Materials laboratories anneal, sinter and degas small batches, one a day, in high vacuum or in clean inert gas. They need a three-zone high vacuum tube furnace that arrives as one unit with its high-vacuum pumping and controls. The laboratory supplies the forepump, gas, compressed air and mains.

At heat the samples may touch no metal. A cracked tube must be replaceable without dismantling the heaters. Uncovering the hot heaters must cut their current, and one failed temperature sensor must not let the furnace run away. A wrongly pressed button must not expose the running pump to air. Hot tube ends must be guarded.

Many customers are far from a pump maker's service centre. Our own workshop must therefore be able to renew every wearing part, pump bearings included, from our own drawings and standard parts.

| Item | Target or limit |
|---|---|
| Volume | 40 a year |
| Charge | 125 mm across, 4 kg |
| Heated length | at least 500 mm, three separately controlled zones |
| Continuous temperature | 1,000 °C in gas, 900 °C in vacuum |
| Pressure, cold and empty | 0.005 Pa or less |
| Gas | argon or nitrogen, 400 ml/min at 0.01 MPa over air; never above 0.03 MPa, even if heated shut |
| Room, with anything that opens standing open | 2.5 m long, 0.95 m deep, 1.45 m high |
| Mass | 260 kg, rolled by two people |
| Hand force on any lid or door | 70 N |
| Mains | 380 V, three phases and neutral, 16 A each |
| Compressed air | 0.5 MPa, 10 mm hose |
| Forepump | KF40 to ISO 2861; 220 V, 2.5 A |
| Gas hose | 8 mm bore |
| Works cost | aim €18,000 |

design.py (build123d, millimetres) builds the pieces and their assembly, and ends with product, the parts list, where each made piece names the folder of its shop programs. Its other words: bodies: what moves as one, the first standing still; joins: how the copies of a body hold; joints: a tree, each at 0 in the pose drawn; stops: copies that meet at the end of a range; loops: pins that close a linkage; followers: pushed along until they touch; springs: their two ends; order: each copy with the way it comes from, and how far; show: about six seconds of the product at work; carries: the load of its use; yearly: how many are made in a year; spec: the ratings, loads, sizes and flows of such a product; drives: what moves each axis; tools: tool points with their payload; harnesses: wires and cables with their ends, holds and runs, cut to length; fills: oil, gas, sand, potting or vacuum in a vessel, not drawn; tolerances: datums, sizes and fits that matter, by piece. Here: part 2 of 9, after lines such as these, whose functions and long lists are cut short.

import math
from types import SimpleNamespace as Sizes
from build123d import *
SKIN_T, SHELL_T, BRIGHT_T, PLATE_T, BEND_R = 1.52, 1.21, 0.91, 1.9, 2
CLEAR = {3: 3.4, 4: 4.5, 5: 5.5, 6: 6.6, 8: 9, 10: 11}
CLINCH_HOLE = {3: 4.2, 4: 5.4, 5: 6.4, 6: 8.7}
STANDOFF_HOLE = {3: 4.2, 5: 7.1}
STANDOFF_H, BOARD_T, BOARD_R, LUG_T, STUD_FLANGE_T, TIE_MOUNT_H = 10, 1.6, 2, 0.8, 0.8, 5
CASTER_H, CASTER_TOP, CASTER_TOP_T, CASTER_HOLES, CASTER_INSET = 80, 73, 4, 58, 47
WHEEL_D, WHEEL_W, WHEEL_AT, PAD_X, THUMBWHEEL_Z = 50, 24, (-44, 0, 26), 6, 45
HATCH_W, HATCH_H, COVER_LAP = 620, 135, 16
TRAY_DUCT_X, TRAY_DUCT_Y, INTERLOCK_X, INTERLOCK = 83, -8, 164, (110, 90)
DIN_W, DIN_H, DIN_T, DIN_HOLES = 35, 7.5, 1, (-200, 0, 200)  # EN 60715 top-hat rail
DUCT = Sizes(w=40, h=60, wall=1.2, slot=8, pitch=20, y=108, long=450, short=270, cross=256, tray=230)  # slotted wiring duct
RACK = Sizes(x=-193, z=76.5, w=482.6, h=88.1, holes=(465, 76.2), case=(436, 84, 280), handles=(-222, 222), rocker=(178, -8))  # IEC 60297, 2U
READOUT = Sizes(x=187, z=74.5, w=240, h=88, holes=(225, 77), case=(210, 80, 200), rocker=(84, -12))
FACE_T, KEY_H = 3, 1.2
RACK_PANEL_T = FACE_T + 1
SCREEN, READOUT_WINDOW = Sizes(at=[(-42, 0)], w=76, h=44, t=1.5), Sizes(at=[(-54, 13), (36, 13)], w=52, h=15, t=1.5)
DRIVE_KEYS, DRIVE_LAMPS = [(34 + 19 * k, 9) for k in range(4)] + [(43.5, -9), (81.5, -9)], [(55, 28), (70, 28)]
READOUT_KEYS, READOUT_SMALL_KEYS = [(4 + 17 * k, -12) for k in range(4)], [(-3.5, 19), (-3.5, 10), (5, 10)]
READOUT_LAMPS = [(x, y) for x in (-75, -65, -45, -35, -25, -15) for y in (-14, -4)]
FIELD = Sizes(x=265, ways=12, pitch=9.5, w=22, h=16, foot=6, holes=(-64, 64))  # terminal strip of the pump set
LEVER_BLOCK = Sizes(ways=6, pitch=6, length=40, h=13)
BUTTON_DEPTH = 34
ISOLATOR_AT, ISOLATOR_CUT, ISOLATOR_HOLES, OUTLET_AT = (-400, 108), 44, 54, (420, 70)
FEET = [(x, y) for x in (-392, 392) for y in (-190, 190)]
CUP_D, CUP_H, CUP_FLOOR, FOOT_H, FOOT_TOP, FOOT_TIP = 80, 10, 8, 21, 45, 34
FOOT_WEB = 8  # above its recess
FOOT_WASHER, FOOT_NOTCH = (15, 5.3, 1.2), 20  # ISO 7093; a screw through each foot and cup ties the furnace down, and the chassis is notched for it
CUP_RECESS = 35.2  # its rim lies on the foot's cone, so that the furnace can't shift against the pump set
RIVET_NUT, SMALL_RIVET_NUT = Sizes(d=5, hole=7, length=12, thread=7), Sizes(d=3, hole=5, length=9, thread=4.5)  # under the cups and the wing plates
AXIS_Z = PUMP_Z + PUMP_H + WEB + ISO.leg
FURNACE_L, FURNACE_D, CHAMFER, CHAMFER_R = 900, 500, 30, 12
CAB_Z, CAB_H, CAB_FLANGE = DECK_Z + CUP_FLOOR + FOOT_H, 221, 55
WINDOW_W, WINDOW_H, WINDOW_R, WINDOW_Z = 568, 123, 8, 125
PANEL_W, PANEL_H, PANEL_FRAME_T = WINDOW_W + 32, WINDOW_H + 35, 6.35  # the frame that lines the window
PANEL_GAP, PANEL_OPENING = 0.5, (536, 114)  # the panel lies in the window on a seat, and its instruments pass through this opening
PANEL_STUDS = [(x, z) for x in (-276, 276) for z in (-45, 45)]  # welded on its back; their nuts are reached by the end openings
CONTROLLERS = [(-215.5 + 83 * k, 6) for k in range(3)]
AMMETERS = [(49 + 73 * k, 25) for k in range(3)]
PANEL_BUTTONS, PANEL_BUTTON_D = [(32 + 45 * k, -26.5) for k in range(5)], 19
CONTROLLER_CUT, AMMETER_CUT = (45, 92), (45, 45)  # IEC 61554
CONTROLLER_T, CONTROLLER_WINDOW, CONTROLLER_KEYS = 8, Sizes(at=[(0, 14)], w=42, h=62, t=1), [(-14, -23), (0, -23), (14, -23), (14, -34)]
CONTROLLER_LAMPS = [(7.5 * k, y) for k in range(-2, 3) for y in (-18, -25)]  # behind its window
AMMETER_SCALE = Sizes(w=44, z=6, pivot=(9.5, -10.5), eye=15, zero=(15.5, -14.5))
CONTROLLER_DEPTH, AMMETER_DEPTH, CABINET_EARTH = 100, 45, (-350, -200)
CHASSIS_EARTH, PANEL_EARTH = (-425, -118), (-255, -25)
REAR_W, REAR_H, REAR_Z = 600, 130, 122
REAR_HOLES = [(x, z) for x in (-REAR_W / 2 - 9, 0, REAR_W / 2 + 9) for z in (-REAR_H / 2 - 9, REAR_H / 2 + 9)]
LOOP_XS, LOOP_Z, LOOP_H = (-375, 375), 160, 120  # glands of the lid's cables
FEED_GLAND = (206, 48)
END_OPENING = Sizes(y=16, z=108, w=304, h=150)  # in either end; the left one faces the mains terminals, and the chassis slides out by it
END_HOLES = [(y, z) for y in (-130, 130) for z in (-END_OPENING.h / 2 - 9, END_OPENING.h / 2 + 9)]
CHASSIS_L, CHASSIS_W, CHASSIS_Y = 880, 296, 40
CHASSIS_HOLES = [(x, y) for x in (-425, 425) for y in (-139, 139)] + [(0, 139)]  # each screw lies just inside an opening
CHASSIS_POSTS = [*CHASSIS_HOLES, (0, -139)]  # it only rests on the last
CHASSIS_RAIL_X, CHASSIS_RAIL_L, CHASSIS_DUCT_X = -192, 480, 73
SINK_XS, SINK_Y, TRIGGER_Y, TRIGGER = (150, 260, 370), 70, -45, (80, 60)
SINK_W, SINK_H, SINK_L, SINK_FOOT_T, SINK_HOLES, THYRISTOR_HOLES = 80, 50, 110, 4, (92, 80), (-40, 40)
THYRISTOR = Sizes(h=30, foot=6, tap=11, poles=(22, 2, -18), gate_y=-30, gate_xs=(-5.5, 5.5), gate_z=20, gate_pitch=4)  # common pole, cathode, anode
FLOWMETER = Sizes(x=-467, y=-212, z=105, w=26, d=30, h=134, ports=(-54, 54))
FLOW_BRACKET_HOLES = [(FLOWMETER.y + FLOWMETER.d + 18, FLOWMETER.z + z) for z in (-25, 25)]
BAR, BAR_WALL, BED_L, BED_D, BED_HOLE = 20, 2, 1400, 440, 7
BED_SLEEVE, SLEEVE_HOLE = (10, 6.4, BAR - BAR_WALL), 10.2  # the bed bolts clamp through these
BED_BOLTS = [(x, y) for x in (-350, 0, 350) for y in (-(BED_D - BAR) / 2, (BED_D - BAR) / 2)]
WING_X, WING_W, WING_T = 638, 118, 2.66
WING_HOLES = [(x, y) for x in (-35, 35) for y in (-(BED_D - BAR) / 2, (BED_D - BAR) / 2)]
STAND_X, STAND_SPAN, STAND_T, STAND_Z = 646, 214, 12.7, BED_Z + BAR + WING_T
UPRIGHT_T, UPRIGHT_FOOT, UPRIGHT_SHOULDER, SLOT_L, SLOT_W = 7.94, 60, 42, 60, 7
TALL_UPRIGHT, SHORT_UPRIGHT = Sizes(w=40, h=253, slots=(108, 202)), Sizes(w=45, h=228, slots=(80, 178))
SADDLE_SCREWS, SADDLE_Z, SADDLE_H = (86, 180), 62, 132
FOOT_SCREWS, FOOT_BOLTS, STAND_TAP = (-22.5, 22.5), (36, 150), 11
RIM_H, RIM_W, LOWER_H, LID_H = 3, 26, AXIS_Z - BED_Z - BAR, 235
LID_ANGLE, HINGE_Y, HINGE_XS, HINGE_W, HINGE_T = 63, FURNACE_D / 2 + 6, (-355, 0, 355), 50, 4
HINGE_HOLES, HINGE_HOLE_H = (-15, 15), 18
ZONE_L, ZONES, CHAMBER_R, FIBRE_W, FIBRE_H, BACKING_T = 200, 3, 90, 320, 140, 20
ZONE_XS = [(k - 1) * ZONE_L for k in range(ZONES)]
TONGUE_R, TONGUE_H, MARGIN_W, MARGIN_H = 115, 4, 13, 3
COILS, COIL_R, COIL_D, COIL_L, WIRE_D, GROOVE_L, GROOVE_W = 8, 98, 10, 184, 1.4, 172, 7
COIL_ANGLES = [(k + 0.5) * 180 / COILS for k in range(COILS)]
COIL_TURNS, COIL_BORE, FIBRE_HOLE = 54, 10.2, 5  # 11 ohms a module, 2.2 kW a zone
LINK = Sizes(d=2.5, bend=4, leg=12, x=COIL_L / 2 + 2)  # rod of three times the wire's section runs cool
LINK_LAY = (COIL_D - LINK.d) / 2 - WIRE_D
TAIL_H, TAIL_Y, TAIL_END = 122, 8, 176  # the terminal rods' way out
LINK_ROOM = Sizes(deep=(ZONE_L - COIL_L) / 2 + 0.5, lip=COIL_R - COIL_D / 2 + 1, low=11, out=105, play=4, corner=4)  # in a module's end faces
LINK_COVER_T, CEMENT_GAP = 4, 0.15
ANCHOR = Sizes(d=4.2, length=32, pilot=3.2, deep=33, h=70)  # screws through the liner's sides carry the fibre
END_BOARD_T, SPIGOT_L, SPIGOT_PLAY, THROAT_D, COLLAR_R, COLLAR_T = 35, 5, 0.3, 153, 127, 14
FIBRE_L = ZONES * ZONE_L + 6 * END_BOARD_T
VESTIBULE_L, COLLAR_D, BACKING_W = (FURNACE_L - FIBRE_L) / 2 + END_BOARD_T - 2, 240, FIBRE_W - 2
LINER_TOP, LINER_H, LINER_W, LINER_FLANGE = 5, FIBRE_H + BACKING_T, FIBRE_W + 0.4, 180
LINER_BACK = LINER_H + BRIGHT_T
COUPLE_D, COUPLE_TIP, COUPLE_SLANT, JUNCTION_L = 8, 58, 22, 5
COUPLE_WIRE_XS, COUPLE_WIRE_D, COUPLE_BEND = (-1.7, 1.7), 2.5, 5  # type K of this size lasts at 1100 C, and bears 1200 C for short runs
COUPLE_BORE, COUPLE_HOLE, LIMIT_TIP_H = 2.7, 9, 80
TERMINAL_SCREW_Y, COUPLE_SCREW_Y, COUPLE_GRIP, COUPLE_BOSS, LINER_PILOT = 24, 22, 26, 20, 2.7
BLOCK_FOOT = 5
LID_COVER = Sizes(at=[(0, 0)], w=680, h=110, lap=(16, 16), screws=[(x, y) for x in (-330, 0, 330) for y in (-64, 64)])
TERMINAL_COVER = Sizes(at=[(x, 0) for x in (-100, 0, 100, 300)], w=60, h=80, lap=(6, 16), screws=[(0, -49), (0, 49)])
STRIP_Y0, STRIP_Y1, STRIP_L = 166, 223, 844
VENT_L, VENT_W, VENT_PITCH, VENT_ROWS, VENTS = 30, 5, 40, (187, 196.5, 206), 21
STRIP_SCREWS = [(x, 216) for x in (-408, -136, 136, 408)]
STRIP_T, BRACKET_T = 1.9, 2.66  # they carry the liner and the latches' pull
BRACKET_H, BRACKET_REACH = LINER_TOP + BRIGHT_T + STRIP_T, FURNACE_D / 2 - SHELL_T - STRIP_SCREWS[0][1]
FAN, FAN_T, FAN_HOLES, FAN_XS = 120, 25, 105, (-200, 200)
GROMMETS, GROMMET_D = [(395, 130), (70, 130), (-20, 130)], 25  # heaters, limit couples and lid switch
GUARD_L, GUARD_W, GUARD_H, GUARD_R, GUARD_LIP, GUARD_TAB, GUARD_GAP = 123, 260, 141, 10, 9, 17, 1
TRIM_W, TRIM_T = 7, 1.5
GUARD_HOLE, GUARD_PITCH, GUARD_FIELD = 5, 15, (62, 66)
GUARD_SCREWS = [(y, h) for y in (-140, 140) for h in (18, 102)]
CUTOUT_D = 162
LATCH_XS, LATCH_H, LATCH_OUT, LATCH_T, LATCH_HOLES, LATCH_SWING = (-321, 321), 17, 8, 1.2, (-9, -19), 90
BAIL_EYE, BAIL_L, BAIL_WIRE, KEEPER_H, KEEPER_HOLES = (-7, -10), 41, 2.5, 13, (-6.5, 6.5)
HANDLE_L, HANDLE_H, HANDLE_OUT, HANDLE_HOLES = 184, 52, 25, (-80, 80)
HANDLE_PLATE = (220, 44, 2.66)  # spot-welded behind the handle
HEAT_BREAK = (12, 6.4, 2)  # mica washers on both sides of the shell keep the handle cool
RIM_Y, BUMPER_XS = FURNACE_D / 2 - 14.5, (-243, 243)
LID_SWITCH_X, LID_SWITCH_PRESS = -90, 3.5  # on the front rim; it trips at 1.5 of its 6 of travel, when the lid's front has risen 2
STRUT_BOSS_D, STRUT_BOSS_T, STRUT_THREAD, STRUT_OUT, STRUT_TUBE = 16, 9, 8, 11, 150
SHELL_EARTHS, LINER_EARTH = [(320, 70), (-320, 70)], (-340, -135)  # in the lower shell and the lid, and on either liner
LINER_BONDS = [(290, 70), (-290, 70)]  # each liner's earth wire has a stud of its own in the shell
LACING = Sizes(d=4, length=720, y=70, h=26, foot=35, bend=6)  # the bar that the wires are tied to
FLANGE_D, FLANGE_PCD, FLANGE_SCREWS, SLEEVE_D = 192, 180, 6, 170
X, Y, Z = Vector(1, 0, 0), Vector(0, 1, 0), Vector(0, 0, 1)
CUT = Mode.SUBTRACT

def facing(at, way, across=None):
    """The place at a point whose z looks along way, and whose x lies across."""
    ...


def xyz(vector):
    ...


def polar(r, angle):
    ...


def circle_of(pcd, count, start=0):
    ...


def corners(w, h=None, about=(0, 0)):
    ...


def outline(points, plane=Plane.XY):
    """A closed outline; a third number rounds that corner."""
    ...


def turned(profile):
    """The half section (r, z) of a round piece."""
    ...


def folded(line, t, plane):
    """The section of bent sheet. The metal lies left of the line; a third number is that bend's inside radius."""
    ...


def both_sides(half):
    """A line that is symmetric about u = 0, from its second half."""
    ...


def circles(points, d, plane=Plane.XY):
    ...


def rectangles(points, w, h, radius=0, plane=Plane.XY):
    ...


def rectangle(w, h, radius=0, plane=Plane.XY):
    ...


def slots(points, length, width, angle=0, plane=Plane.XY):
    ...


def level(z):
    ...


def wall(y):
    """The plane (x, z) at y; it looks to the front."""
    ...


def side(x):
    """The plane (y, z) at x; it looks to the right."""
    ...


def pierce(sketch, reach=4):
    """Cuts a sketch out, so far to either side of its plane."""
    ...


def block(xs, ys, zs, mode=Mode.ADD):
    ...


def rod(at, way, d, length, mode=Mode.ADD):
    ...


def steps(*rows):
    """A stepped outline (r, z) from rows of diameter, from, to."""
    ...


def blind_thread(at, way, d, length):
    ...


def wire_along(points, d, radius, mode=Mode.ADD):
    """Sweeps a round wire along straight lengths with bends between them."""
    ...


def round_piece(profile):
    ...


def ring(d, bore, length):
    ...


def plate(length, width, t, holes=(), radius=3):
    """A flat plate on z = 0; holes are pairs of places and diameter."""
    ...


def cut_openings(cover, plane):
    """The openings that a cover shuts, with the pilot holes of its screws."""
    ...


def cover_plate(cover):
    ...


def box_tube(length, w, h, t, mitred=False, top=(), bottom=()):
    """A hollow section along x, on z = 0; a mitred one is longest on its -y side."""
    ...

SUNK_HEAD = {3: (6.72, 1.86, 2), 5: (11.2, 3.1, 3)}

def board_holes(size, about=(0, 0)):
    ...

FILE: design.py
def make_foot_cup():
    return round_piece([*steps((CUP_D, 0, CUP_H - 1)), (CUP_D / 2 - 1, CUP_H), *steps((CUP_RECESS, CUP_H, CUP_FLOOR), (CLEAR[5], CUP_FLOOR, 0))])


def make_caster_top():
    with BuildPart() as top:
        extrude(rectangle(CASTER_TOP, CASTER_TOP, 7, level(CASTER_H)), amount=-CASTER_TOP_T)
        revolve(turned([(0, 62), *steps((36, 62, 65), (24, 65, 70), (56, 70, CASTER_H)), (0, CASTER_H)]), Axis.Z)
        pierce(circles(corners(CASTER_HOLES), CLEAR[6], level(CASTER_H)), CASTER_TOP_T)
    return top.part


def make_caster_body():
    x, _, z = WHEEL_AT
    with BuildPart() as body:
        revolve(turned([(0, 17), (35, 17, 2), (31, 69.9, 3), (0, 69.9)]), Axis.Z)
        extrude(outline([(-15, 17), (-32, 17), (x, 13, 12), (-57, 22, 10), (-49, 48, 8), (-24, 64), (-15, 64)], Plane.XZ), amount=19, both=True)
        pierce(circles([(x, z)], WHEEL_D + 3, Plane.XZ), WHEEL_W / 2 + 0.3)
        rod((x, -18, z), Y, 8, 36)
        pierce(circles([(x, z)], 6, wall(-19)), 2)
        pierce(slots([(20, 46)], 60, 21, plane=Plane.XZ), 40)
        rod((PAD_X, 0, 17), Z, 49, 39.5, CUT)
        revolve(turned([(0, 61.9), *steps((36.2, 61.9, 65.1), (24.2, 65.1, 70)), (0, 70)]), Axis.Z, mode=CUT)
    return body.part


def make_caster_wheel():
    half = WHEEL_W / 2
    return round_piece([(4.05, -half), (WHEEL_D / 2, -half, 3), (WHEEL_D / 2, half, 3), (4.05, half)])


def make_caster_pad():
    return round_piece([(0, 0), *steps((48, 0, 38), (12, 38, 56.5)), (0, 56.5)])


def make_caster_thumbwheel():
    with BuildPart() as wheel:
        revolve(turned(steps((46, 0, 9), (12, 9, 0))), Axis.Z)
        pierce(circles(circle_of(48, 12), 7), 9)
    return wheel.part


# Instruments stand on their panel's outer face, z = 0, and look along z.


def instrument(unit):
    with BuildPart() as case:
        extrude(rectangle(unit.w, unit.h, 1), amount=FACE_T)
        extrude(rectangle(*unit.case[:2]), amount=-unit.case[2])
        pierce(circles(corners(*unit.holes), CLEAR[5]))
    return case.part


def make_window(size):
    return plate(size.w, size.h, size.t, radius=1)


def window_seats(size, face):
    pierce(rectangles(size.at, size.w, size.h, 1, level(face)), size.t)


def keypad(face, *rows):
    """Keys or lamps that stand through a face so thick, on one mat behind it."""
    with BuildPart() as pad:
        for keys in rows:
            extrude(keys, amount=face + KEY_H)
        field = pad.part.bounding_box()
        block((field.min.X - 1, field.max.X + 1), (field.min.Y - 1, field.max.Y + 1), (0, 1))
    return pad.part


def make_drive_keypad():
    return keypad(RACK_PANEL_T, rectangles(DRIVE_KEYS, 14, 11, 2))


def make_drive_lamps():
    return keypad(RACK_PANEL_T, circles(DRIVE_LAMPS, 5))


def make_pump_controller():
    with BuildPart() as controller:
        add(instrument(RACK))
        extrude(rectangle(428, RACK.h - 2, 1), amount=RACK_PANEL_T)
        pierce(slots(corners(RACK.holes[0], 12.7), 10, 6.5))
        window_seats(SCREEN, RACK_PANEL_T)
        add([make_drive_keypad(), make_drive_lamps()], mode=CUT)
    return controller.part


def make_controller_handle():
    with BuildPart() as handle:
        wire_along([(0, -33, 0), (0, -33, 30), (0, 33, 30), (0, 33, 0)], 7, 8)
    return handle.part


def make_rocker(w, h):
    with BuildPart() as rocker:
        extrude(rectangle(w, h, 1), amount=2)
        extrude(outline([(2.5 - h / 2, 2), (h / 2 - 2.5, 2), (h / 2 - 2.5, 3), (0, 3.5), (2.5 - h / 2, 6)], Plane.YZ), amount=w / 2 - 2, both=True)
    return rocker.part


def make_readout_keypad():
    return keypad(FACE_T, rectangles(READOUT_KEYS, 13, 13, 2), rectangles(READOUT_SMALL_KEYS, 7, 7, 1.5))


def make_readout_lamps():
    return keypad(FACE_T, circles(READOUT_LAMPS, 3))


def make_vacuum_readout():
    with BuildPart() as readout:
        add(instrument(READOUT))
        pierce(rectangles([(0, -32), (0, 32)], READOUT.w, 1.5, plane=level(FACE_T)), 0.8)
        window_seats(READOUT_WINDOW, FACE_T)
        add([make_readout_keypad(), make_readout_lamps()], mode=CUT)
    return readout.part


def make_button_bezel(d):
    """The metal body of a panel button or lamp, with its fine thread and contact block."""
    return round_piece([(0, -BUTTON_DEPTH), *steps((d - 2, -BUTTON_DEPTH, -16), (d, -16, 0), (1.2 * d, 0, 1)), (0.45 * d, 2.5), *steps((0.7 * d, 2.5, -1), (0.7 * d + 2, -1, -5)), (0, -5)])


def make_button_cap(d):
    return round_piece([(0, -3), *steps((0.7 * d + 1.8, -3, -1), (0.7 * d - 0.2, -1, 2.5)), (0.35 * d - 0.8, 3), (0, 3)])


def make_selector_knob():
    with BuildPart() as knob:
        add(make_button_cap(PANEL_BUTTON_D))
        extrude(slots([(0, 0)], 0.62 * PANEL_BUTTON_D, 4, 10, level(3)), amount=8)
    return knob.part


def make_isolator():
    with BuildPart() as switch:
        extrude(rectangle(ISOLATOR_CUT - 1, ISOLATOR_CUT - 1, 3), amount=-60)
        extrude(rectangle(66, 66, 4), amount=4)
        revolve(turned([(0, 4), *steps((8, 4, 9), (10, 9, 11)), (0, 11)]), Axis.Z)
        pierce(circles(corners(ISOLATOR_HOLES), CLEAR[4]))
    return switch.part


def make_isolator_handle():
    with BuildPart() as handle:
        revolve(turned([(0, 11), *steps((10.1, 11, 8.9), (8.1, 8.9, 4.1), (40, 4.1, 14)), (0, 14)]), Axis.Z)
        extrude(slots([(0, 0)], 33, 10, 90, level(14)), amount=14)
    return handle.part


def make_forepump_socket():
    return round_piece([(0, -24), *steps((18, -24, -12), (22, -12, 0), (29, 0, 3), (24, 3, 14), (19, 14, 6)), (0, 6)])


def make_din_rail(length, holes):
    hat = 13.5
    with BuildPart() as rail:
        extrude(outline(both_sides([(hat, 0), (hat, DIN_H - DIN_T), (DIN_W / 2, DIN_H - DIN_T), (DIN_W / 2, DIN_H), (hat - DIN_T, DIN_H), (hat - DIN_T, DIN_T)]), Plane.YZ), amount=length / 2, both=True)
        pierce(circles([(x, 0) for x in holes], CLEAR[4]))
    return rail.part


def duct_slots(length):
    count = int((length - DUCT.pitch) / 2 // DUCT.pitch)
    return [k * DUCT.pitch for k in range(-count, count + 1)]


def duct_holes(length):
    return [(way * (length / 2 - 40), 0) for way in (-1, 1)]


def butted(cross_x, length, way, y):
    """A duct that ends on the cross duct: to its right for way 1."""
    return length, Pos(cross_x + way * ((length + DUCT.w) / 2 + DUCT.wall), y)


def tray_ducts():
    return [(DUCT.cross, Pos(TRAY_DUCT_X, 0) * Rot(0, 0, 90)), butted(TRAY_DUCT_X, DUCT.tray, -1, TRAY_DUCT_Y)]


def chassis_ducts():
    return [(DUCT.cross, Pos(CHASSIS_DUCT_X, 0) * Rot(0, 0, 90)), *(butted(CHASSIS_DUCT_X, *run) for run in ((DUCT.long, -1, -DUCT.y), (DUCT.short, -1, DUCT.y), (DUCT.short, 1, -DUCT.y)))]


def duct_nuts(ducts):
    return [tuple(xyz((place * Pos(*hole)).position)[:2]) for length, place in ducts for hole in duct_holes(length)]


def make_duct(length):
    """Its cover snaps over a bead; a cross duct's walls are cut away where the others join it."""
    half, inner = DUCT.w / 2, DUCT.w / 2 - DUCT.wall
    with BuildPart() as duct:
        extrude(outline(both_sides([(half, 0), (half, DUCT.h - 2), (half + 0.5, DUCT.h - 2), (half, DUCT.h), (inner, DUCT.h), (inner, DUCT.wall)]), Plane.YZ), amount=length / 2, both=True)
        pierce(slots([(x, DUCT.h) for x in duct_slots(length)], 2 * DUCT.h - 10, DUCT.slot, 90, Plane.XZ), DUCT.w)
        pierce(circles(duct_holes(length), CLEAR[4]))
        if length == DUCT.cross:
            pierce(rectangles([(y, DUCT.h) for y in (-DUCT.y, TRAY_DUCT_Y, DUCT.y)], DUCT.w + 2, 2 * (DUCT.h - DUCT.wall), plane=Plane.XZ), DUCT.w)
    return duct.part


def make_duct_cover(length):
    half, outer = DUCT.w / 2, DUCT.w / 2 + DUCT.wall
    with BuildPart() as cover:
        extrude(outline(both_sides([(half + 0.5, 0), (half + 0.5, -2), (half, -2), (half + 0.5, -4), (outer, -4), (outer, DUCT.wall)]), Plane.YZ), amount=length / 2, both=True)
    return cover.part


def make_rail_device(device):
    """Switchgear that clips on the rail, whose top is z = 0, with a row of terminals on either side."""
    half, lip = device.d / 2, DIN_W / 2
    with BuildPart() as case:
        extrude(outline(both_sides([(lip, 0), (lip, -1), (lip - 0.6, -1), (lip + 1, -4), (half, -4), (half, device.h - 20), (22.5, device.h - 20), (22.5, device.h)]), Plane.YZ), amount=device.w / 2, both=True)
        if device.poles:
            pierce(circles([(pole_x(device, k), y) for k in range(device.poles) for y in (6 - half, half - 6)], 4, level(device.h - 20)), 3)
    return case.part


def field_y(way):
    return (way - (FIELD.ways + 1) / 2) * FIELD.pitch


def make_field_terminals():
    with BuildPart() as strip:
        extrude(rectangle(FIELD.w, 2 * FIELD.holes[1] + 10, 2), amount=FIELD.foot)
        extrude(rectangle(FIELD.w, FIELD.ways * FIELD.pitch + 2), amount=FIELD.h)
        pierce(circles([(x, field_y(k + 1)) for k in range(FIELD.ways) for x in (-5, 5)], 6, level(FIELD.h)), 3)
        pierce(circles([(0, y) for y in FIELD.holes], CLEAR[4]), FIELD.foot)
    return strip.part


def make_lever_connector():
    with BuildPart() as connector:
        extrude(rectangle(LEVER_BLOCK.length, LEVER_BLOCK.h, 3, Plane.YZ), amount=LEVER_BLOCK.ways * LEVER_BLOCK.pitch / 2 + 1, both=True)
    return connector.part


def make_connector_levers():
    with BuildPart() as levers:
        extrude(outline([(3, 0), (3, 1), (16, 2.5, 1), (17, 0)], Plane.YZ), amount=LEVER_BLOCK.ways * LEVER_BLOCK.pitch / 2, both=True)
    return levers.part


def pole_x(device, k):
    return ((k + 0.5) / device.poles - 0.5) * device.w


# ======== Control cabinet ========


def trough_line(high, flange):
    """The outside of a wrapper that stands on v = 0, with chamfers below and flanges turned in above."""
    half = FURNACE_D / 2
    return both_sides([(half - CHAMFER, 0, CHAMFER_R), (half, CHAMFER, CHAMFER_R), (half, high, BEND_R), (half - flange, high)])


def make_cabinet_wrapper():
    with BuildPart() as wrapper:
        extrude(folded(trough_line(CAB_H, CAB_FLANGE), SKIN_T, Plane.YZ), amount=FURNACE_L / 2 - SKIN_T, both=True)
        front, rear = wall(-FURNACE_D / 2), wall(FURNACE_D / 2)
        pierce(rectangles([(0, WINDOW_Z)], WINDOW_W, WINDOW_H, WINDOW_R, front))
        pierce(rectangles([(0, REAR_Z)], REAR_W, REAR_H, 6, rear))
        pierce(circles([(x, REAR_Z + z) for x, z in REAR_HOLES], CLINCH_HOLE[4], rear))
        pierce(circles([(x, LOOP_Z) for x in LOOP_XS], 20.4, rear))
        pierce(circles(FEET, CLEAR[6]))
        pierce(circles([(x, CHASSIS_Y + y) for x, y in CHASSIS_POSTS], STANDOFF_HOLE[5]))
        pierce(circles([CABINET_EARTH], 4))
        pierce(circles(BED_BOLTS, CLINCH_HOLE[6], level(CAB_H)))
    return wrapper.part


def cabinet_end(holes=()):
    with BuildPart() as end:
        extrude(outline([(y, z, r + SKIN_T) for y, z, r in trough_line(CAB_H, CAB_FLANGE)[1:-1]]), amount=SKIN_T)
        pierce(rectangles([(END_OPENING.y, END_OPENING.z)], END_OPENING.w, END_OPENING.h, 6))
        pierce(circles([(END_OPENING.y + y, END_OPENING.z + z) for y, z in END_HOLES], CLINCH_HOLE[4]))
        for points, d in holes:
            pierce(circles(points, d))
    return end.part


def make_cabinet_left_end():
    return cabinet_end([([FEED_GLAND], 25.4), (FLOW_BRACKET_HOLES, CLINCH_HOLE[4])])


def make_cabinet_right_end():
    return cabinet_end()


def make_panel_frame():
    with BuildPart() as frame:
        extrude(rectangle(PANEL_W, PANEL_H, 3), amount=PANEL_FRAME_T)
        pierce(rectangle(WINDOW_W, WINDOW_H, WINDOW_R), PANEL_FRAME_T)
    return frame.part


def make_panel_seat():
    with BuildPart() as seat:
        extrude(rectangle(PANEL_W - 8, PANEL_H - 8, 3), amount=PLATE_T)
        pierce(rectangle(*PANEL_OPENING, 3))
        pierce(circles(PANEL_STUDS, 6))
    return seat.part


def make_control_panel():
    """It draws out to the front on its wires, with all its instruments."""
    with BuildPart() as panel:
        extrude(rectangle(WINDOW_W - 2 * PANEL_GAP, WINDOW_H - 2 * PANEL_GAP, WINDOW_R - PANEL_GAP), amount=SKIN_T)
        pierce(rectangles(CONTROLLERS, *CONTROLLER_CUT))
        pierce(rectangles(AMMETERS, *AMMETER_CUT))
        pierce(circles(PANEL_BUTTONS, PANEL_BUTTON_D + 0.3))
    return panel.part


def make_cabinet_cover():
    with BuildPart() as cover:
        extrude(rectangle(REAR_W + 2 * COVER_LAP, REAR_H + 2 * COVER_LAP, 4), amount=SHELL_T)
        pierce(circles(REAR_HOLES, CLEAR[4]))
        pierce(slots([(14 * k, 0) for k in range(-20, 21)], 100, 5, 90))
    return cover.part


def make_end_cover():
    return plate(END_OPENING.w + 2 * COVER_LAP, END_OPENING.h + 2 * COVER_LAP, SHELL_T, [(END_HOLES, CLEAR[4])], radius=4)


def chassis_nuts():
    return [(CHASSIS_RAIL_X + x, 0) for x in DIN_HOLES] + [hole for x in SINK_XS for hole in corners(*SINK_HOLES, (x, SINK_Y))] + duct_nuts(chassis_ducts())


def make_chassis_plate():
    standoffs = [hole for x in SINK_XS for hole in board_holes(TRIGGER, (x, TRIGGER_Y))]
    rear_feet = [(x, y - CHASSIS_Y) for x, y in FEET if y > 0]
    return plate(CHASSIS_L, CHASSIS_W, PLATE_T, [(CHASSIS_HOLES, CLEAR[5]), (chassis_nuts(), CLINCH_HOLE[4]), (standoffs, STANDOFF_HOLE[3]), ([CHASSIS_EARTH], 4), (rear_feet, FOOT_NOTCH)])


def heat_sink_section():
    half, base, fin, foot = SINK_W / 2, 9, 3, 12
    fins = [point for x in (6, 17, 28) for point in ((x - fin / 2, SINK_H - base), (x - fin / 2, 17), (x + fin / 2, 17), (x + fin / 2, SINK_H - base))]
    return both_sides([*fins, (half - fin, SINK_H - base), (half - fin, 0), (half + foot, 0), (half + foot, SINK_FOOT_T), (half, SINK_FOOT_T), (half, SINK_H)])


def make_heat_sink():
    with BuildPart() as sink:
        extrude(outline(heat_sink_section(), Plane.XZ), amount=SINK_L / 2, both=True)
        pierce(circles(corners(*SINK_HOLES), CLEAR[4]))
        pierce(circles([(0, y) for y in THYRISTOR_HOLES], 5, level(SINK_H)), 10)
    return sink.part


def make_thyristor():
    poles = [(0, y) for y in THYRISTOR.poles]
    with BuildPart() as module:
        extrude(rectangle(21, 93, 2), amount=THYRISTOR.foot)
        extrude(rectangle(21, 68, 1), amount=THYRISTOR.gate_z)
        extrude(rectangles([(0, 4)], 21, 60, 1), amount=THYRISTOR.h - 1)
        extrude(rectangles(poles, 13, 13), amount=THYRISTOR.h)
        pierce(circles(poles, 5, level(THYRISTOR.h)), THYRISTOR.tap)
        pierce(circles([(0, y) for y in THYRISTOR_HOLES], CLEAR[5]), THYRISTOR.foot)
    return module.part


def make_thyristor_link():
    """It joins the free cathode and anode, so that the two thyristors lie antiparallel."""
    span = THYRISTOR.poles[1] - THYRISTOR.poles[2]
    return plate(span + 12, 12, SKIN_T, [([(-span / 2, 0), (span / 2, 0)], CLEAR[5])])


def make_trigger_board():
    return plate(*TRIGGER, BOARD_T, [(board_holes(TRIGGER), 3.2)], radius=2)


def make_controller_keypad():
    return keypad(CONTROLLER_T, circles(CONTROLLER_KEYS, 8.5))


def make_controller_window():
    with BuildPart() as window:
        add(make_window(CONTROLLER_WINDOW))
        pierce(rectangles(CONTROLLER_LAMPS, 4, 2, plane=level(CONTROLLER_WINDOW.t)), 0.3)
    return window.part


def make_temperature_controller():
    with BuildPart() as controller:
        extrude(rectangle(48, 96, 2), amount=CONTROLLER_T)
        extrude(rectangle(CONTROLLER_CUT[0] - 0.6, CONTROLLER_CUT[1] - 0.6), amount=-CONTROLLER_DEPTH)
        window_seats(CONTROLLER_WINDOW, CONTROLLER_T)
        add(make_controller_keypad(), mode=CUT)
    return controller.part


def make_ammeter():
    pivot, zero = (Vector(*at, AMMETER_SCALE.z) for at in (AMMETER_SCALE.pivot, AMMETER_SCALE.zero))
    with BuildPart() as meter:
        extrude(rectangle(48, 48, 1.5), amount=pivot.Z + 3)
        extrude(rectangle(AMMETER_CUT[0] - 0.6, AMMETER_CUT[1] - 0.6), amount=-AMMETER_DEPTH)
        extrude(rectangle(AMMETER_SCALE.w, AMMETER_SCALE.w, 1, level(pivot.Z)), amount=3, mode=CUT)
        rod(pivot, Z, AMMETER_SCALE.eye, 2.6)
        block((-16, pivot.X), (pivot.Y - 0.5, pivot.Y + 0.5), (pivot.Z + 1.6, pivot.Z + 2.2))  # pointer
        rod(pivot, Z, AMMETER_SCALE.eye - 3, 3, CUT)
        rod(pivot, Z, 4, 2.6)
        rod(zero + Z, Z, 7, 3)  # zero screw
        pierce(rectangles([AMMETER_SCALE.zero], 8, 1, plane=level(zero.Z + 4)), 0.8)
    return meter.part


def make_ammeter_scale():
    with BuildPart() as scale_plate:
        extrude(rectangle(AMMETER_SCALE.w, AMMETER_SCALE.w, 1), amount=1)
        pierce(circles([AMMETER_SCALE.pivot], AMMETER_SCALE.eye))
        with Locations((*AMMETER_SCALE.pivot, 1)), PolarLocations(24, 16, 90, 90, endpoint=True):
            Box(4, 0.6, 0.6, mode=CUT)
    return scale_plate.part


def make_instrument_clip(cut):
    with BuildPart() as clip:
        extrude(rectangle(cut[0] + 6, cut[1] + 6, 1), amount=-12)
        pierce(rectangle(cut[0] - 0.6, cut[1] - 0.6), 12)
    return clip.part


def make_rubber_foot():
    return round_piece([(FOOT_TIP / 2, -FOOT_H), (FOOT_TOP / 2, 0), *steps((CLEAR[6], 0, -FOOT_WEB), (14, -FOOT_WEB, -FOOT_H))])


def make_foot_washer():
    return ring(*FOOT_WASHER)


def make_flowmeter_bracket():
    reach = -FURNACE_L / 2 - FLOWMETER.x
    with BuildPart() as bracket:
        extrude(folded([(-reach - FLOWMETER.w / 2, 0), (0, 0), (0, 28)], SKIN_T, Plane.XY), amount=FLOWMETER.h / 2, both=True)
        pierce(circles([(-reach, z) for z in FLOWMETER.ports], 10.4, Plane.XZ))
        pierce(circles([(y - FLOWMETER.y - FLOWMETER.d, z - FLOWMETER.z) for y, z in FLOW_BRACKET_HOLES], CLEAR[4], Plane.YZ))
    return bracket.part


def make_flowmeter():
    low, high = FLOWMETER.ports
    with BuildPart() as meter:
        extrude(rectangle(FLOWMETER.w, FLOWMETER.h, 1), amount=FLOWMETER.d)
        for y in FLOWMETER.ports:
            rod((0, y, 0), -Z, 10, 9)
            rod((0, y, 0), -Z, 8, 24)
            rod((0, y, 18), -Z, 4, 42, CUT)
        rod((0, low - 3, 16), Y, 6, high - low + 6, CUT)
        rod((0, high, FLOWMETER.d), -Z, 6.1, 9, CUT)
        pierce(rectangle(10, 84, 1), 1)
        pierce(rectangles([(0, 8 * k) for k in range(-5, 6)], 8, 0.6, plane=level(FLOWMETER.d)), 0.3)
    return meter.part


def make_flowmeter_scale():
    with BuildPart() as scale_plate:
        extrude(rectangle(10, 84, 1), amount=1)
        with Locations((0, 0, 1)), GridLocations(0, 4, 1, 19):
            Box(6, 0.6, 0.6, mode=CUT)
    return scale_plate.part


def make_flowmeter_knob():
    return round_piece([(0, -9), *steps((6, -9, 0), (18, 0, 4), (12, 4, 17)), (5, 18), (0, 18)])

# ======== Black frame and flange stands ========


def make_bed_rail():
    bolts = sorted({x for x, _ in BED_BOLTS})
    wings = sorted({end * WING_X + x for end in (-1, 1) for x, _ in WING_HOLES})
    return box_tube(BED_L, BAR, BAR, BAR_WALL, mitred=True, top=[(bolts, SLEEVE_HOLE), (wings, SMALL_RIVET_NUT.hole)], bottom=[(bolts, BED_HOLE)])


def make_bed_end_bar():
    return box_tube(BED_D, BAR, BAR, BAR_WALL, mitred=True)


def make_bed_cross_bar():
    return box_tube(BED_D - 2 * BAR, BAR, BAR, BAR_WALL)


def make_bed_sleeve():
    return ring(*BED_SLEEVE)


def make_wing_plate():
    with BuildPart() as wing:
        extrude(rectangle(WING_W, BED_D - 4, 2), amount=WING_T)
        pierce(slots([(0, hand * FOOT_BOLTS[1] / 2) for hand in (-1, 1)], 70, CLEAR[6]))
        with Locations(*[(x, y, WING_T) for x, y in WING_HOLES]):
            CounterSinkHole(CLEAR[3] / 2, SUNK_HEAD[3][0] / 2, counter_sink_angle=90)
    return wing.part


def make_stand_foot():
    with BuildPart() as foot:
        extrude(rectangle(UPRIGHT_FOOT, STAND_SPAN), amount=STAND_T)
        pierce(circles(corners(*FOOT_BOLTS), CLEAR[6]), STAND_T)
        for y in (-STAND_SPAN / 2, STAND_SPAN / 2):
            for x in FOOT_SCREWS:
                blind_thread((x, y, STAND_T / 2), Y * -y, 6, STAND_TAP)
    return foot.part


def upright(size):
    with BuildPart() as post:
        extrude(outline(both_sides([(UPRIGHT_FOOT / 2, 0), (UPRIGHT_FOOT / 2, UPRIGHT_SHOULDER), (size.w / 2, UPRIGHT_SHOULDER + 3, 8), (size.w / 2, size.h)])), amount=UPRIGHT_T)
        pierce(slots([(0, z) for z in size.slots], SLOT_L, SLOT_W, 90), UPRIGHT_T)
        pierce(circles([(x, STAND_T / 2) for x in FOOT_SCREWS], CLEAR[6]), UPRIGHT_T)
    return post.part


def make_tall_upright():
    return upright(TALL_UPRIGHT)


def make_short_upright():
    return upright(SHORT_UPRIGHT)


def make_saddle():
    """Its origin lies on the tube's axis; notches clear the flange screws."""
    drop = STAND_Z - AXIS_Z
    with BuildPart() as saddle:
        extrude(rectangles([(0, drop + SADDLE_Z + SADDLE_H / 2)], STAND_SPAN, SADDLE_H), amount=STAND_T / 2, both=True)
        Hole(SLEEVE_D / 2)
        pierce(slots([(x, y + 25) for x, y in circle_of(FLANGE_PCD - 4, FLANGE_SCREWS, 90)], 65, 15, 90), STAND_T)
        for x in (-STAND_SPAN / 2, STAND_SPAN / 2):
            for z in SADDLE_SCREWS:
                blind_thread((x, drop + z, 0), X * -x, 6, STAND_TAP)
    return saddle.part


# ======== Furnace halves: z is h, and the parting plane is z = 0 ========


def shell_line(high):
    return [(p[0], high - p[1], *p[2:]) for p in trough_line(high - RIM_H, RIM_W)][::-1]


def hinge_holes():
    return [(x + u, HINGE_HOLE_H) for x in HINGE_XS for u in HINGE_HOLES]


def latch_holes():
    return [(x, LATCH_H - z) for x in LATCH_XS for z in LATCH_HOLES]


def keeper_holes():
    return [(x + u, KEEPER_H) for x in LATCH_XS for u in KEEPER_HOLES]


def fan_holes():
    return [hole for x in FAN_XS for hole in corners(FAN_HOLES, about=(x, 0))]


def make_lower_shell():
    with BuildPart() as shell:
        extrude(folded(shell_line(LOWER_H), SHELL_T, Plane.YZ), amount=FURNACE_L / 2 - SHELL_T, both=True)
        pierce(circles(hinge_holes(), CLINCH_HOLE[5], wall(FURNACE_D / 2)))
        pierce(circles(latch_holes(), CLINCH_HOLE[3], wall(-FURNACE_D / 2)))
        pierce(circles([(-LID_SWITCH_X, -RIM_Y)], 10.4, level(RIM_H)))
        floor = level(LOWER_H)
        pierce(circles(BED_BOLTS, BED_HOLE, floor))
        pierce(circles([(x, 0) for x in FAN_XS], FAN - 6, floor))
        pierce(circles(fan_holes(), CLINCH_HOLE[4], floor))
        pierce(circles(GROMMETS, GROMMET_D, floor))
        cut_openings(TERMINAL_COVER, floor)
        pierce(circles([SHELL_EARTHS[0], LINER_BONDS[0]], 4, wall(FURNACE_D / 2)))
    return shell.part


def make_lid_shell():
    with BuildPart() as shell:
        extrude(folded(shell_line(LID_H), SHELL_T, Plane.YZ), amount=FURNACE_L / 2 - SHELL_T, both=True)
        front, rear = wall(-FURNACE_D / 2), wall(FURNACE_D / 2)
        pierce(circles(keeper_holes(), CLINCH_HOLE[3], front))
        pierce(circles([(x, HANDLE_H) for x in HANDLE_HOLES], CLEAR[6], front))
        pierce(circles(hinge_holes(), CLINCH_HOLE[5], rear))
        pierce(circles([(x, LOOP_H) for x in LOOP_XS], 20.4, rear))
        pierce(circles([SHELL_EARTHS[1], LINER_BONDS[1]], 4, rear))
        cut_openings(LID_COVER, level(LID_H))
        pierce(slots([(16 * k, 150) for k in range(-18, 19)], 70, 5, 90, rear))  # air outlet
    return shell.part


def make_lid_cover():
    return cover_plate(LID_COVER)


def make_terminal_cover():
    return cover_plate(TERMINAL_COVER)


def shell_end(high):
    """Its outer face is x = 0; the rim turns in on either side of the fibre throat."""
    y0, y1 = COLLAR_R + 1, FURNACE_D / 2 - RIM_W - 0.3
    with BuildPart() as end:
        extrude(outline([(y, h, r + SHELL_T) for y, h, r in shell_line(high)[1:-1]], Plane.YZ), amount=-SHELL_T)
        for y in (-(y0 + y1) / 2, (y0 + y1) / 2):
            pierce(rectangles([(y, RIM_H)], y1 - y0 + 2 * SHELL_T, 8, plane=Plane.YZ))
            extrude(folded([(-RIM_W, RIM_H), (0, RIM_H), (0, RIM_H + 8)], SHELL_T, wall(y)), amount=(y1 - y0) / 2, both=True)
        pierce(circles([(0, 0)], CUTOUT_D, Plane.YZ))
        pierce(circles(GUARD_SCREWS, CLINCH_HOLE[5], Plane.YZ))
    return end.part


def make_lower_shell_end():
    return shell_end(LOWER_H)


def make_lid_end():
    return shell_end(LID_H)


def make_liner_bracket():
    """Spot-welded inside the shell's wall, y = 0."""
    with BuildPart() as bracket:
        extrude(folded([(-BRACKET_REACH - 12, 0), (0, 0, 3), (0, 30)], BRACKET_T, Plane.YZ), amount=10, both=True)
        pierce(circles([(0, -BRACKET_REACH)], CLINCH_HOLE[4]))
    return bracket.part


def make_lacing_bar():
    half, foot = LACING.length / 2, LACING.d / 2
    with BuildPart() as bar:
        wire_along([(x, 0, z) for x, z in both_sides([(half, LACING.h), (half, foot), (half + LACING.foot, foot)])], LACING.d, LACING.bend)
    return bar.part


def make_strut_boss():
    return ring(STRUT_BOSS_D, STRUT_THREAD, STRUT_BOSS_T)


def post_length(high):
    """From the fold of a shell's rim to its back."""
    return high - RIM_H - 2 * SHELL_T - BEND_R


def make_lower_strut_post():
    """It stands behind a boss, and takes the gas spring's moment off the sheet."""
    return box_tube(post_length(LOWER_H), BAR, BAR, BAR_WALL)


def make_lid_strut_post():
    return box_tube(post_length(LID_H), BAR, BAR, BAR_WALL)


def make_handle_plate():
    return plate(*HANDLE_PLATE, [([(x, 0) for x in HANDLE_HOLES], CLEAR[6])])


def terminal_xs():
    return [x - LINK.x for x in ZONE_XS]


def tail_holes():
    return [(x, y) for x in terminal_xs() for y in (-TAIL_Y, TAIL_Y)]


def terminal_screws():
    return [(x, y) for x in terminal_xs() for y in (-TERMINAL_SCREW_Y, TERMINAL_SCREW_Y)]


def couple_screws(xs):
    return [(x, y) for x in xs for y in (-COUPLE_SCREW_Y, COUPLE_SCREW_Y)]


def anchor_holes():
    """One to the middle of each block of fibre."""
    boards = [end * (FIBRE_L / 2 - (k + 0.5) * END_BOARD_T) for end in (-1, 1) for k in range(3)]
    return [(x, ANCHOR.h) for x in sorted(ZONE_XS + boards)]


def anchor_pilots(x):
    """Mouth and way of the two pilot holes in a block of fibre."""
    return [((x, hand * FIBRE_W / 2, ANCHOR.h), Y * -hand) for hand in (-1, 1)]


def drill_for_anchors(x):
    for mouth, way in anchor_pilots(x):
        rod(mouth, way, ANCHOR.pilot, ANCHOR.deep, CUT)


def make_liner():
    with BuildPart() as liner:
        extrude(folded(both_sides([(LINER_W / 2, LINER_H, 1), (LINER_W / 2, LINER_TOP, 1), (LINER_FLANGE, LINER_TOP)]), BRIGHT_T, Plane.YZ), amount=FIBRE_L / 2, both=True)
        back = level(LINER_H)
        pierce(circles(tail_holes() + [(x, 0) for x in ZONE_XS], 10, back))
        pierce(circles(terminal_screws() + couple_screws(ZONE_XS), LINER_PILOT, back))
        pierce(circles(anchor_holes(), ANCHOR.pilot, Plane.XZ), LINER_FLANGE)
    return liner.part


def make_vent_strip():
    rows = [((k - (VENTS - 1 - row % 2) / 2) * VENT_PITCH, y) for row, y in enumerate(VENT_ROWS) for k in range(VENTS - row % 2)]
    with BuildPart() as strip:
        block((-STRIP_L / 2, STRIP_L / 2), (STRIP_Y0, STRIP_Y1), (0, STRIP_T))
        pierce(slots(rows, VENT_L, VENT_W))
        pierce(circles(STRIP_SCREWS, CLEAR[4]))
    return strip.part


def backing_holes():
    return tail_holes() + terminal_screws() + couple_screws(ZONE_XS)


def make_backing_board():
    with BuildPart() as board:
        extrude(rectangle(FIBRE_L, BACKING_W), amount=BACKING_T)
        pierce(circles(backing_holes(), FIBRE_HOLE), BACKING_T)
        pierce(circles([(x, 0) for x in ZONE_XS], COUPLE_HOLE), BACKING_T)
    return board.part


def fibre_section():
    half = FIBRE_W / 2
    return outline(both_sides([(half - MARGIN_W, 0), (half - MARGIN_W, MARGIN_H), (half, MARGIN_H), (half, FIBRE_H)]), Plane.YZ)


def coil_centres():
    return [Vector(0, *polar(COIL_R, angle)) for angle in COIL_ANGLES]


def link_room():
    """The outline of the recess for links and terminal rods."""
    high, neck, corner = TAIL_H + LINK_ROOM.play, TAIL_Y + LINK_ROOM.play, LINK_ROOM.corner
    return both_sides([(LINK_ROOM.out, LINK_ROOM.low, corner), (LINK_ROOM.out, high, corner), (neck, high, corner), (neck, FIBRE_H + 2 * corner, corner)])


def link_recess(plane):
    with BuildSketch(plane) as sketch:
        add(outline(link_room()))
        Circle(LINK_ROOM.lip, mode=CUT)
        fillet(sketch.vertices().sort_by_distance((0, 0, 0))[:2], LINK_ROOM.corner)
        Rectangle(FIBRE_W, 2 * FIBRE_H, mode=Mode.INTERSECT)
    return sketch.sketch


def make_heater_module():
    """A tongue on one side of the chamber meets the groove of the module opposite."""
    half = ZONE_L / 2
    with BuildPart() as module:
        extrude(fibre_section(), amount=half, both=True)
        block((-half, half), (-TONGUE_R, -CHAMBER_R), (-TONGUE_H, 0))
        block((-half, half), (0, TONGUE_R + 1), (0, TONGUE_H + 0.5), CUT)
        pierce(circles([(0, 0)], 2 * CHAMBER_R, Plane.YZ), half)
        pierce(circles([(c.Y, c.Z) for c in coil_centres()], COIL_BORE, Plane.YZ), half)
        for angle in COIL_ANGLES:
            extrude(slots([(0, 0)], GROOVE_L, GROOVE_W, plane=Plane(facing((0, *polar(COIL_R, angle)), (0, *polar(-1, angle))))), amount=COIL_D, mode=CUT)
        for x in (-half, half):
            pierce(link_recess(side(x)), LINK_ROOM.deep)
        rod((0, 0, 0), Z, COUPLE_HOLE, FIBRE_H, CUT)
        drill_for_anchors(0)
    return module.part


def make_heating_element():
    return ring(COIL_D, COIL_D - 2 * WIRE_D, COIL_L)


def link_path():
    first, second = coil_centres()[:2]
    half = (second - first).length / 2 + LINK_LAY
    return [(x, 0, z) for x, z in both_sides([(half, 0), (half, -LINK.leg)])]


def make_coil_link():
    """Its legs are welded into the ends of two neighbouring coils."""
    with BuildPart() as link:
        wire_along(link_path(), LINK.d, LINK.bend)
    return link.part


def tail_path(hand):
    """From the outermost coil, over the module's end face, out through its back."""
    y, h = polar(COIL_R, COIL_ANGLES[0])
    way = [(y, h - LINK_LAY), (y, TAIL_H), (TAIL_Y, TAIL_H), (TAIL_Y, TAIL_END)]
    return [(LINK.leg - LINK.x, hand * y, h - LINK_LAY), *((-LINK.x, hand * u, v) for u, v in way)]


def make_left_terminal_rod():
    with BuildPart() as tail:
        wire_along(tail_path(1), LINK.d, LINK.bend)
    return tail.part


def make_right_terminal_rod():
    with BuildPart() as tail:
        mirror(make_left_terminal_rod(), Plane.XZ)
    return tail.part


def link_cover_outline():
    with BuildSketch() as sketch:
        add(link_recess(Plane.XY))
        offset(amount=-CEMENT_GAP)
    return sketch.sketch


def make_link_cover():
    """It keeps the links of neighbouring zones apart."""
    with BuildPart() as cover:
        extrude(link_cover_outline(), amount=LINK_COVER_T)
    return cover.part


def fibre_spigot():
    """The half spigot that enters the piece before."""
    with BuildSketch(Plane.YZ) as sketch:
        Circle(CHAMBER_R - SPIGOT_PLAY)
        Rectangle(FIBRE_W, FIBRE_H, align=(Align.CENTER, Align.MIN), mode=Mode.INTERSECT)
    return sketch.sketch


def make_end_board():
    with BuildPart() as board:
        extrude(fibre_section(), amount=END_BOARD_T)
        extrude(fibre_spigot(), amount=-SPIGOT_L)
        rod((END_BOARD_T, 0, 0), -X, 2 * CHAMBER_R, SPIGOT_L, CUT)
        pierce(circles([(0, 0)], THROAT_D, Plane.YZ), END_BOARD_T)
        drill_for_anchors(END_BOARD_T / 2)
    return board.part


def make_vestibule():
    with BuildPart() as vestibule:
        extrude(fibre_section(), amount=END_BOARD_T)
        extrude(fibre_spigot(), amount=-SPIGOT_L)
        block((END_BOARD_T, VESTIBULE_L), (-COLLAR_R, COLLAR_R), (0, FIBRE_H))
        pierce(circles([(0, 0)], THROAT_D, Plane.YZ), VESTIBULE_L)
        drill_for_anchors(END_BOARD_T / 2)
    return vestibule.part


def make_fibre_collar():
    with BuildPart() as collar:
        with BuildSketch(Plane.YZ):
            Circle(COLLAR_D / 2)
            Circle(THROAT_D / 2, mode=CUT)
            Rectangle(FIBRE_W, FIBRE_H, align=(Align.CENTER, Align.MIN), mode=Mode.INTERSECT)
        extrude(amount=COLLAR_T)
    return collar.part


def make_heater_terminal():
    with BuildPart() as terminal:
        extrude(rectangle(22, 2 * TERMINAL_SCREW_Y + 12, 3), amount=BLOCK_FOOT)
        extrude(rectangle(22, 36, 2), amount=20)
        extrude(circles([(0, -TAIL_Y), (0, TAIL_Y)], 9.5), amount=-BRIGHT_T)
        pierce(circles([(0, -TAIL_Y), (0, TAIL_Y)], LINK.d + 0.05), 17)
        pierce(circles([(0, -TERMINAL_SCREW_Y), (0, TERMINAL_SCREW_Y)], 4), BLOCK_FOOT)
    return terminal.part


def couple_knee():
    """Where the beaded tip is bent, to lie between the chamber's wall and the tube."""
    return facing((0, 0, CHAMBER_R - 3), (0, *polar(1, -COUPLE_SLANT)))


def couple_path(x=0):
    """From the terminal block to the last bead."""
    return [Vector(x, 0, LINER_BACK + COUPLE_GRIP + 3), *((couple_knee() * Pos(x, 0, z)).position for z in (0, COUPLE_TIP - JUNCTION_L))]


def make_thermocouple():
    """Its beads end short of the terminals, with room to grow."""
    top, *rest = couple_path()
    with BuildPart() as beads:
        wire_along([top - Z, *rest], COUPLE_D, COUPLE_BEND)
        for x in COUPLE_WIRE_XS:
            wire_along(couple_path(x), COUPLE_BORE, COUPLE_BEND, CUT)
    return beads.part


def weld_bead():
    r = COUPLE_D / 2 - 0.5
    return round_piece([(0, 0), (r, 0), (r, JUNCTION_L, 0.9 * r), (0, JUNCTION_L)])


def make_couple_junction():
    """The welded tip, with its two wires."""
    with BuildPart() as junction:
        with Locations(couple_knee() * Pos(0, 0, COUPLE_TIP - JUNCTION_L)):
            add(weld_bead())
        for x in COUPLE_WIRE_XS:
            wire_along(couple_path(x), COUPLE_WIRE_D, COUPLE_BEND)
    return junction.part


def make_limit_couple():
    """It is straight, and comes out from behind with its block."""
    foot = level(LIMIT_TIP_H + JUNCTION_L)
    with BuildPart() as couple:
        rod(foot.origin, Z, COUPLE_D, couple_path()[0].Z - foot.origin.Z)
        with Locations(facing(foot.origin, -Z)):
            add(weld_bead())
    return couple.part


def make_couple_block():
    with BuildPart() as head:
        extrude(slots([(0, 0)], 2 * COUPLE_SCREW_Y + 14, 16, 90), amount=BLOCK_FOOT)
        rod((0, 0, 0), Z, 30, 16)
        rod((0, 0, 0), Z, COUPLE_BOSS, COUPLE_GRIP + 6)
        rod((0, 0, 0), Z, COUPLE_D, COUPLE_GRIP + 3, CUT)
        rod((0, 0, COUPLE_GRIP), -Y, 3, COUPLE_BOSS / 2, CUT)
        pierce(circles(couple_screws([0]), 4), BLOCK_FOOT)
    return head.part


def make_guard():
    half, (field_x, field_h) = GUARD_W / 2, GUARD_FIELD
    root, xs = BEND_R + BRIGHT_T + 1, [field_x + (k - 2.5) * GUARD_PITCH for k in range(6)]
    with BuildPart() as guard:
        extrude(folded(both_sides([(half, GUARD_H, GUARD_R), (half, GUARD_GAP, 1), (half - GUARD_LIP, GUARD_GAP)])[::-1], BRIGHT_T, side(root)), amount=GUARD_L - root)
        for line in ([(root + 1, half - BRIGHT_T), (0, half - BRIGHT_T), (0, half + GUARD_TAB)][::-1], [(root + 1, BRIGHT_T - half), (0, BRIGHT_T - half), (0, -half - GUARD_TAB)]):
            extrude(folded(line, BRIGHT_T, level(8)), amount=GUARD_H - 30)
        pierce(circles(GUARD_SCREWS, CLEAR[5], Plane.YZ), 2)
        pierce(circles([(x, field_h + k * GUARD_PITCH) for x in xs for k in range(-2, 3)], GUARD_HOLE, Plane.XZ), half)
        pierce(circles([(x, k * GUARD_PITCH) for x in xs for k in range(-6, 7)], GUARD_HOLE, level(GUARD_H)))
    return guard.part


def make_guard_trim():
    def channel(proud, x):
        half = GUARD_W / 2 + proud
        return folded(both_sides([(half, GUARD_H + proud, GUARD_R - proud), (half, GUARD_GAP + 2)])[::-1], BRIGHT_T + 2 * proud, side(x))

    with BuildPart() as trim:
        extrude(channel(TRIM_T, GUARD_L + TRIM_T), amount=-TRIM_W)
        extrude(channel(0, GUARD_L), amount=-TRIM_W, mode=CUT)
    return trim.part


def hinge_leaf(knuckles, hand):
    """The pin's axis is x; the leaf lies on the shell's wall, above it for hand 1."""
    back = FURNACE_D / 2 - HINGE_Y
    with BuildPart() as leaf:
        block((-HINGE_W / 2, HINGE_W / 2), (back, back + HINGE_T), (hand * 6.5, hand * 26))
        for x0, x1 in knuckles:
            rod((x0, 0, 0), X, 11.6, x1 - x0)
            block((x0, x1), (back, back + HINGE_T), (hand * 1, hand * 7))
        pierce(circles([(x, hand * HINGE_HOLE_H) for x in HINGE_HOLES], CLEAR[5], Plane.XZ), 8)
    return leaf.part


def make_fixed_leaf():
    with BuildPart() as leaf:
        add(hinge_leaf([(-HINGE_W / 2, -12), (12, HINGE_W / 2)], -1))
        rod((-12, 0, 0), X, 6, 24)
    return leaf.part


def make_lid_leaf():
    with BuildPart() as leaf:
        add(hinge_leaf([(-11.8, 11.8)], 1))
        rod((-12, 0, 0), X, 6.1, 24, CUT)
    return leaf.part


def make_lid_handle():
    with BuildPart() as handle:
        rod((-HANDLE_L / 2, 0, HANDLE_OUT), X, 15, HANDLE_L)
        extrude(rectangles([(x, 0) for x in HANDLE_HOLES], 23, 14, 1), amount=HANDLE_OUT)
        pierce(circles([(x, 0) for x in HANDLE_HOLES], 6), 14)
    return handle.part


def make_handle_washer():
    return ring(*HEAT_BREAK)


# A latch's base and lever have their origin on the lever's pivot, and lie as when it is shut.


def make_latch_base():
    with BuildPart() as base:
        extrude(outline([(-14, -24, 2), (14, -24, 2), (14, -4), (10, 13, 2), (-10, 13, 2), (-14, -4)], wall(LATCH_OUT)), amount=LATCH_T)
        for x in (-7, 7 - LATCH_T):
            extrude(outline([(LATCH_OUT, -5), (LATCH_OUT, 8), (-3.5, 3.5, 3), (-3.5, -3.5, 3)], side(x)), amount=LATCH_T)
        rod((-8.6, 0, 0), X, 3, 17.2)
        pierce(circles([(0, z) for z in LATCH_HOLES], CLEAR[3], wall(LATCH_OUT)), 2)
    return base.part


def make_latch_lever():
    with BuildPart() as lever:
        extrude(outline([(-6.2, LATCH_OUT - LATCH_T), (-6.2, -32, 3), (0, -32), (LATCH_OUT - LATCH_T, -22), (LATCH_OUT - LATCH_T, -12), (3.5, 3.5, 3)], Plane.YZ), amount=8.4, both=True)
        block((-7.2, 7.2), (-5, LATCH_OUT), (-33, LATCH_OUT), CUT)
        pierce(circles([(0, 0)], 3.1, Plane.YZ), 9)
        pierce(circles([(LATCH_OUT + BAIL_EYE[0], BAIL_EYE[1])], BAIL_WIRE + 0.2, Plane.YZ), 9)
    return lever.part


def make_latch_bail():
    with BuildPart() as bail:
        wire_along([(2, 0, 0), (11, 0, 0), (11, 0, BAIL_L), (-11, 0, BAIL_L), (-11, 0, 0), (-2, 0, 0)], BAIL_WIRE, 2)
    return bail.part


def make_latch_keeper():
    with BuildPart() as keeper:
        extrude(rectangle(20, 11, 3, Plane.XZ), amount=LATCH_T)
        extrude(outline([(0, -4), (-8.2, -2, 2), (-8.2, 3), (-6.8, 3), (-6.8, -0.3), (0, -0.3)], Plane.YZ), amount=3, both=True)
        pierce(circles([(x, 0) for x in KEEPER_HOLES], CLEAR[3], Plane.XZ))
    return keeper.part
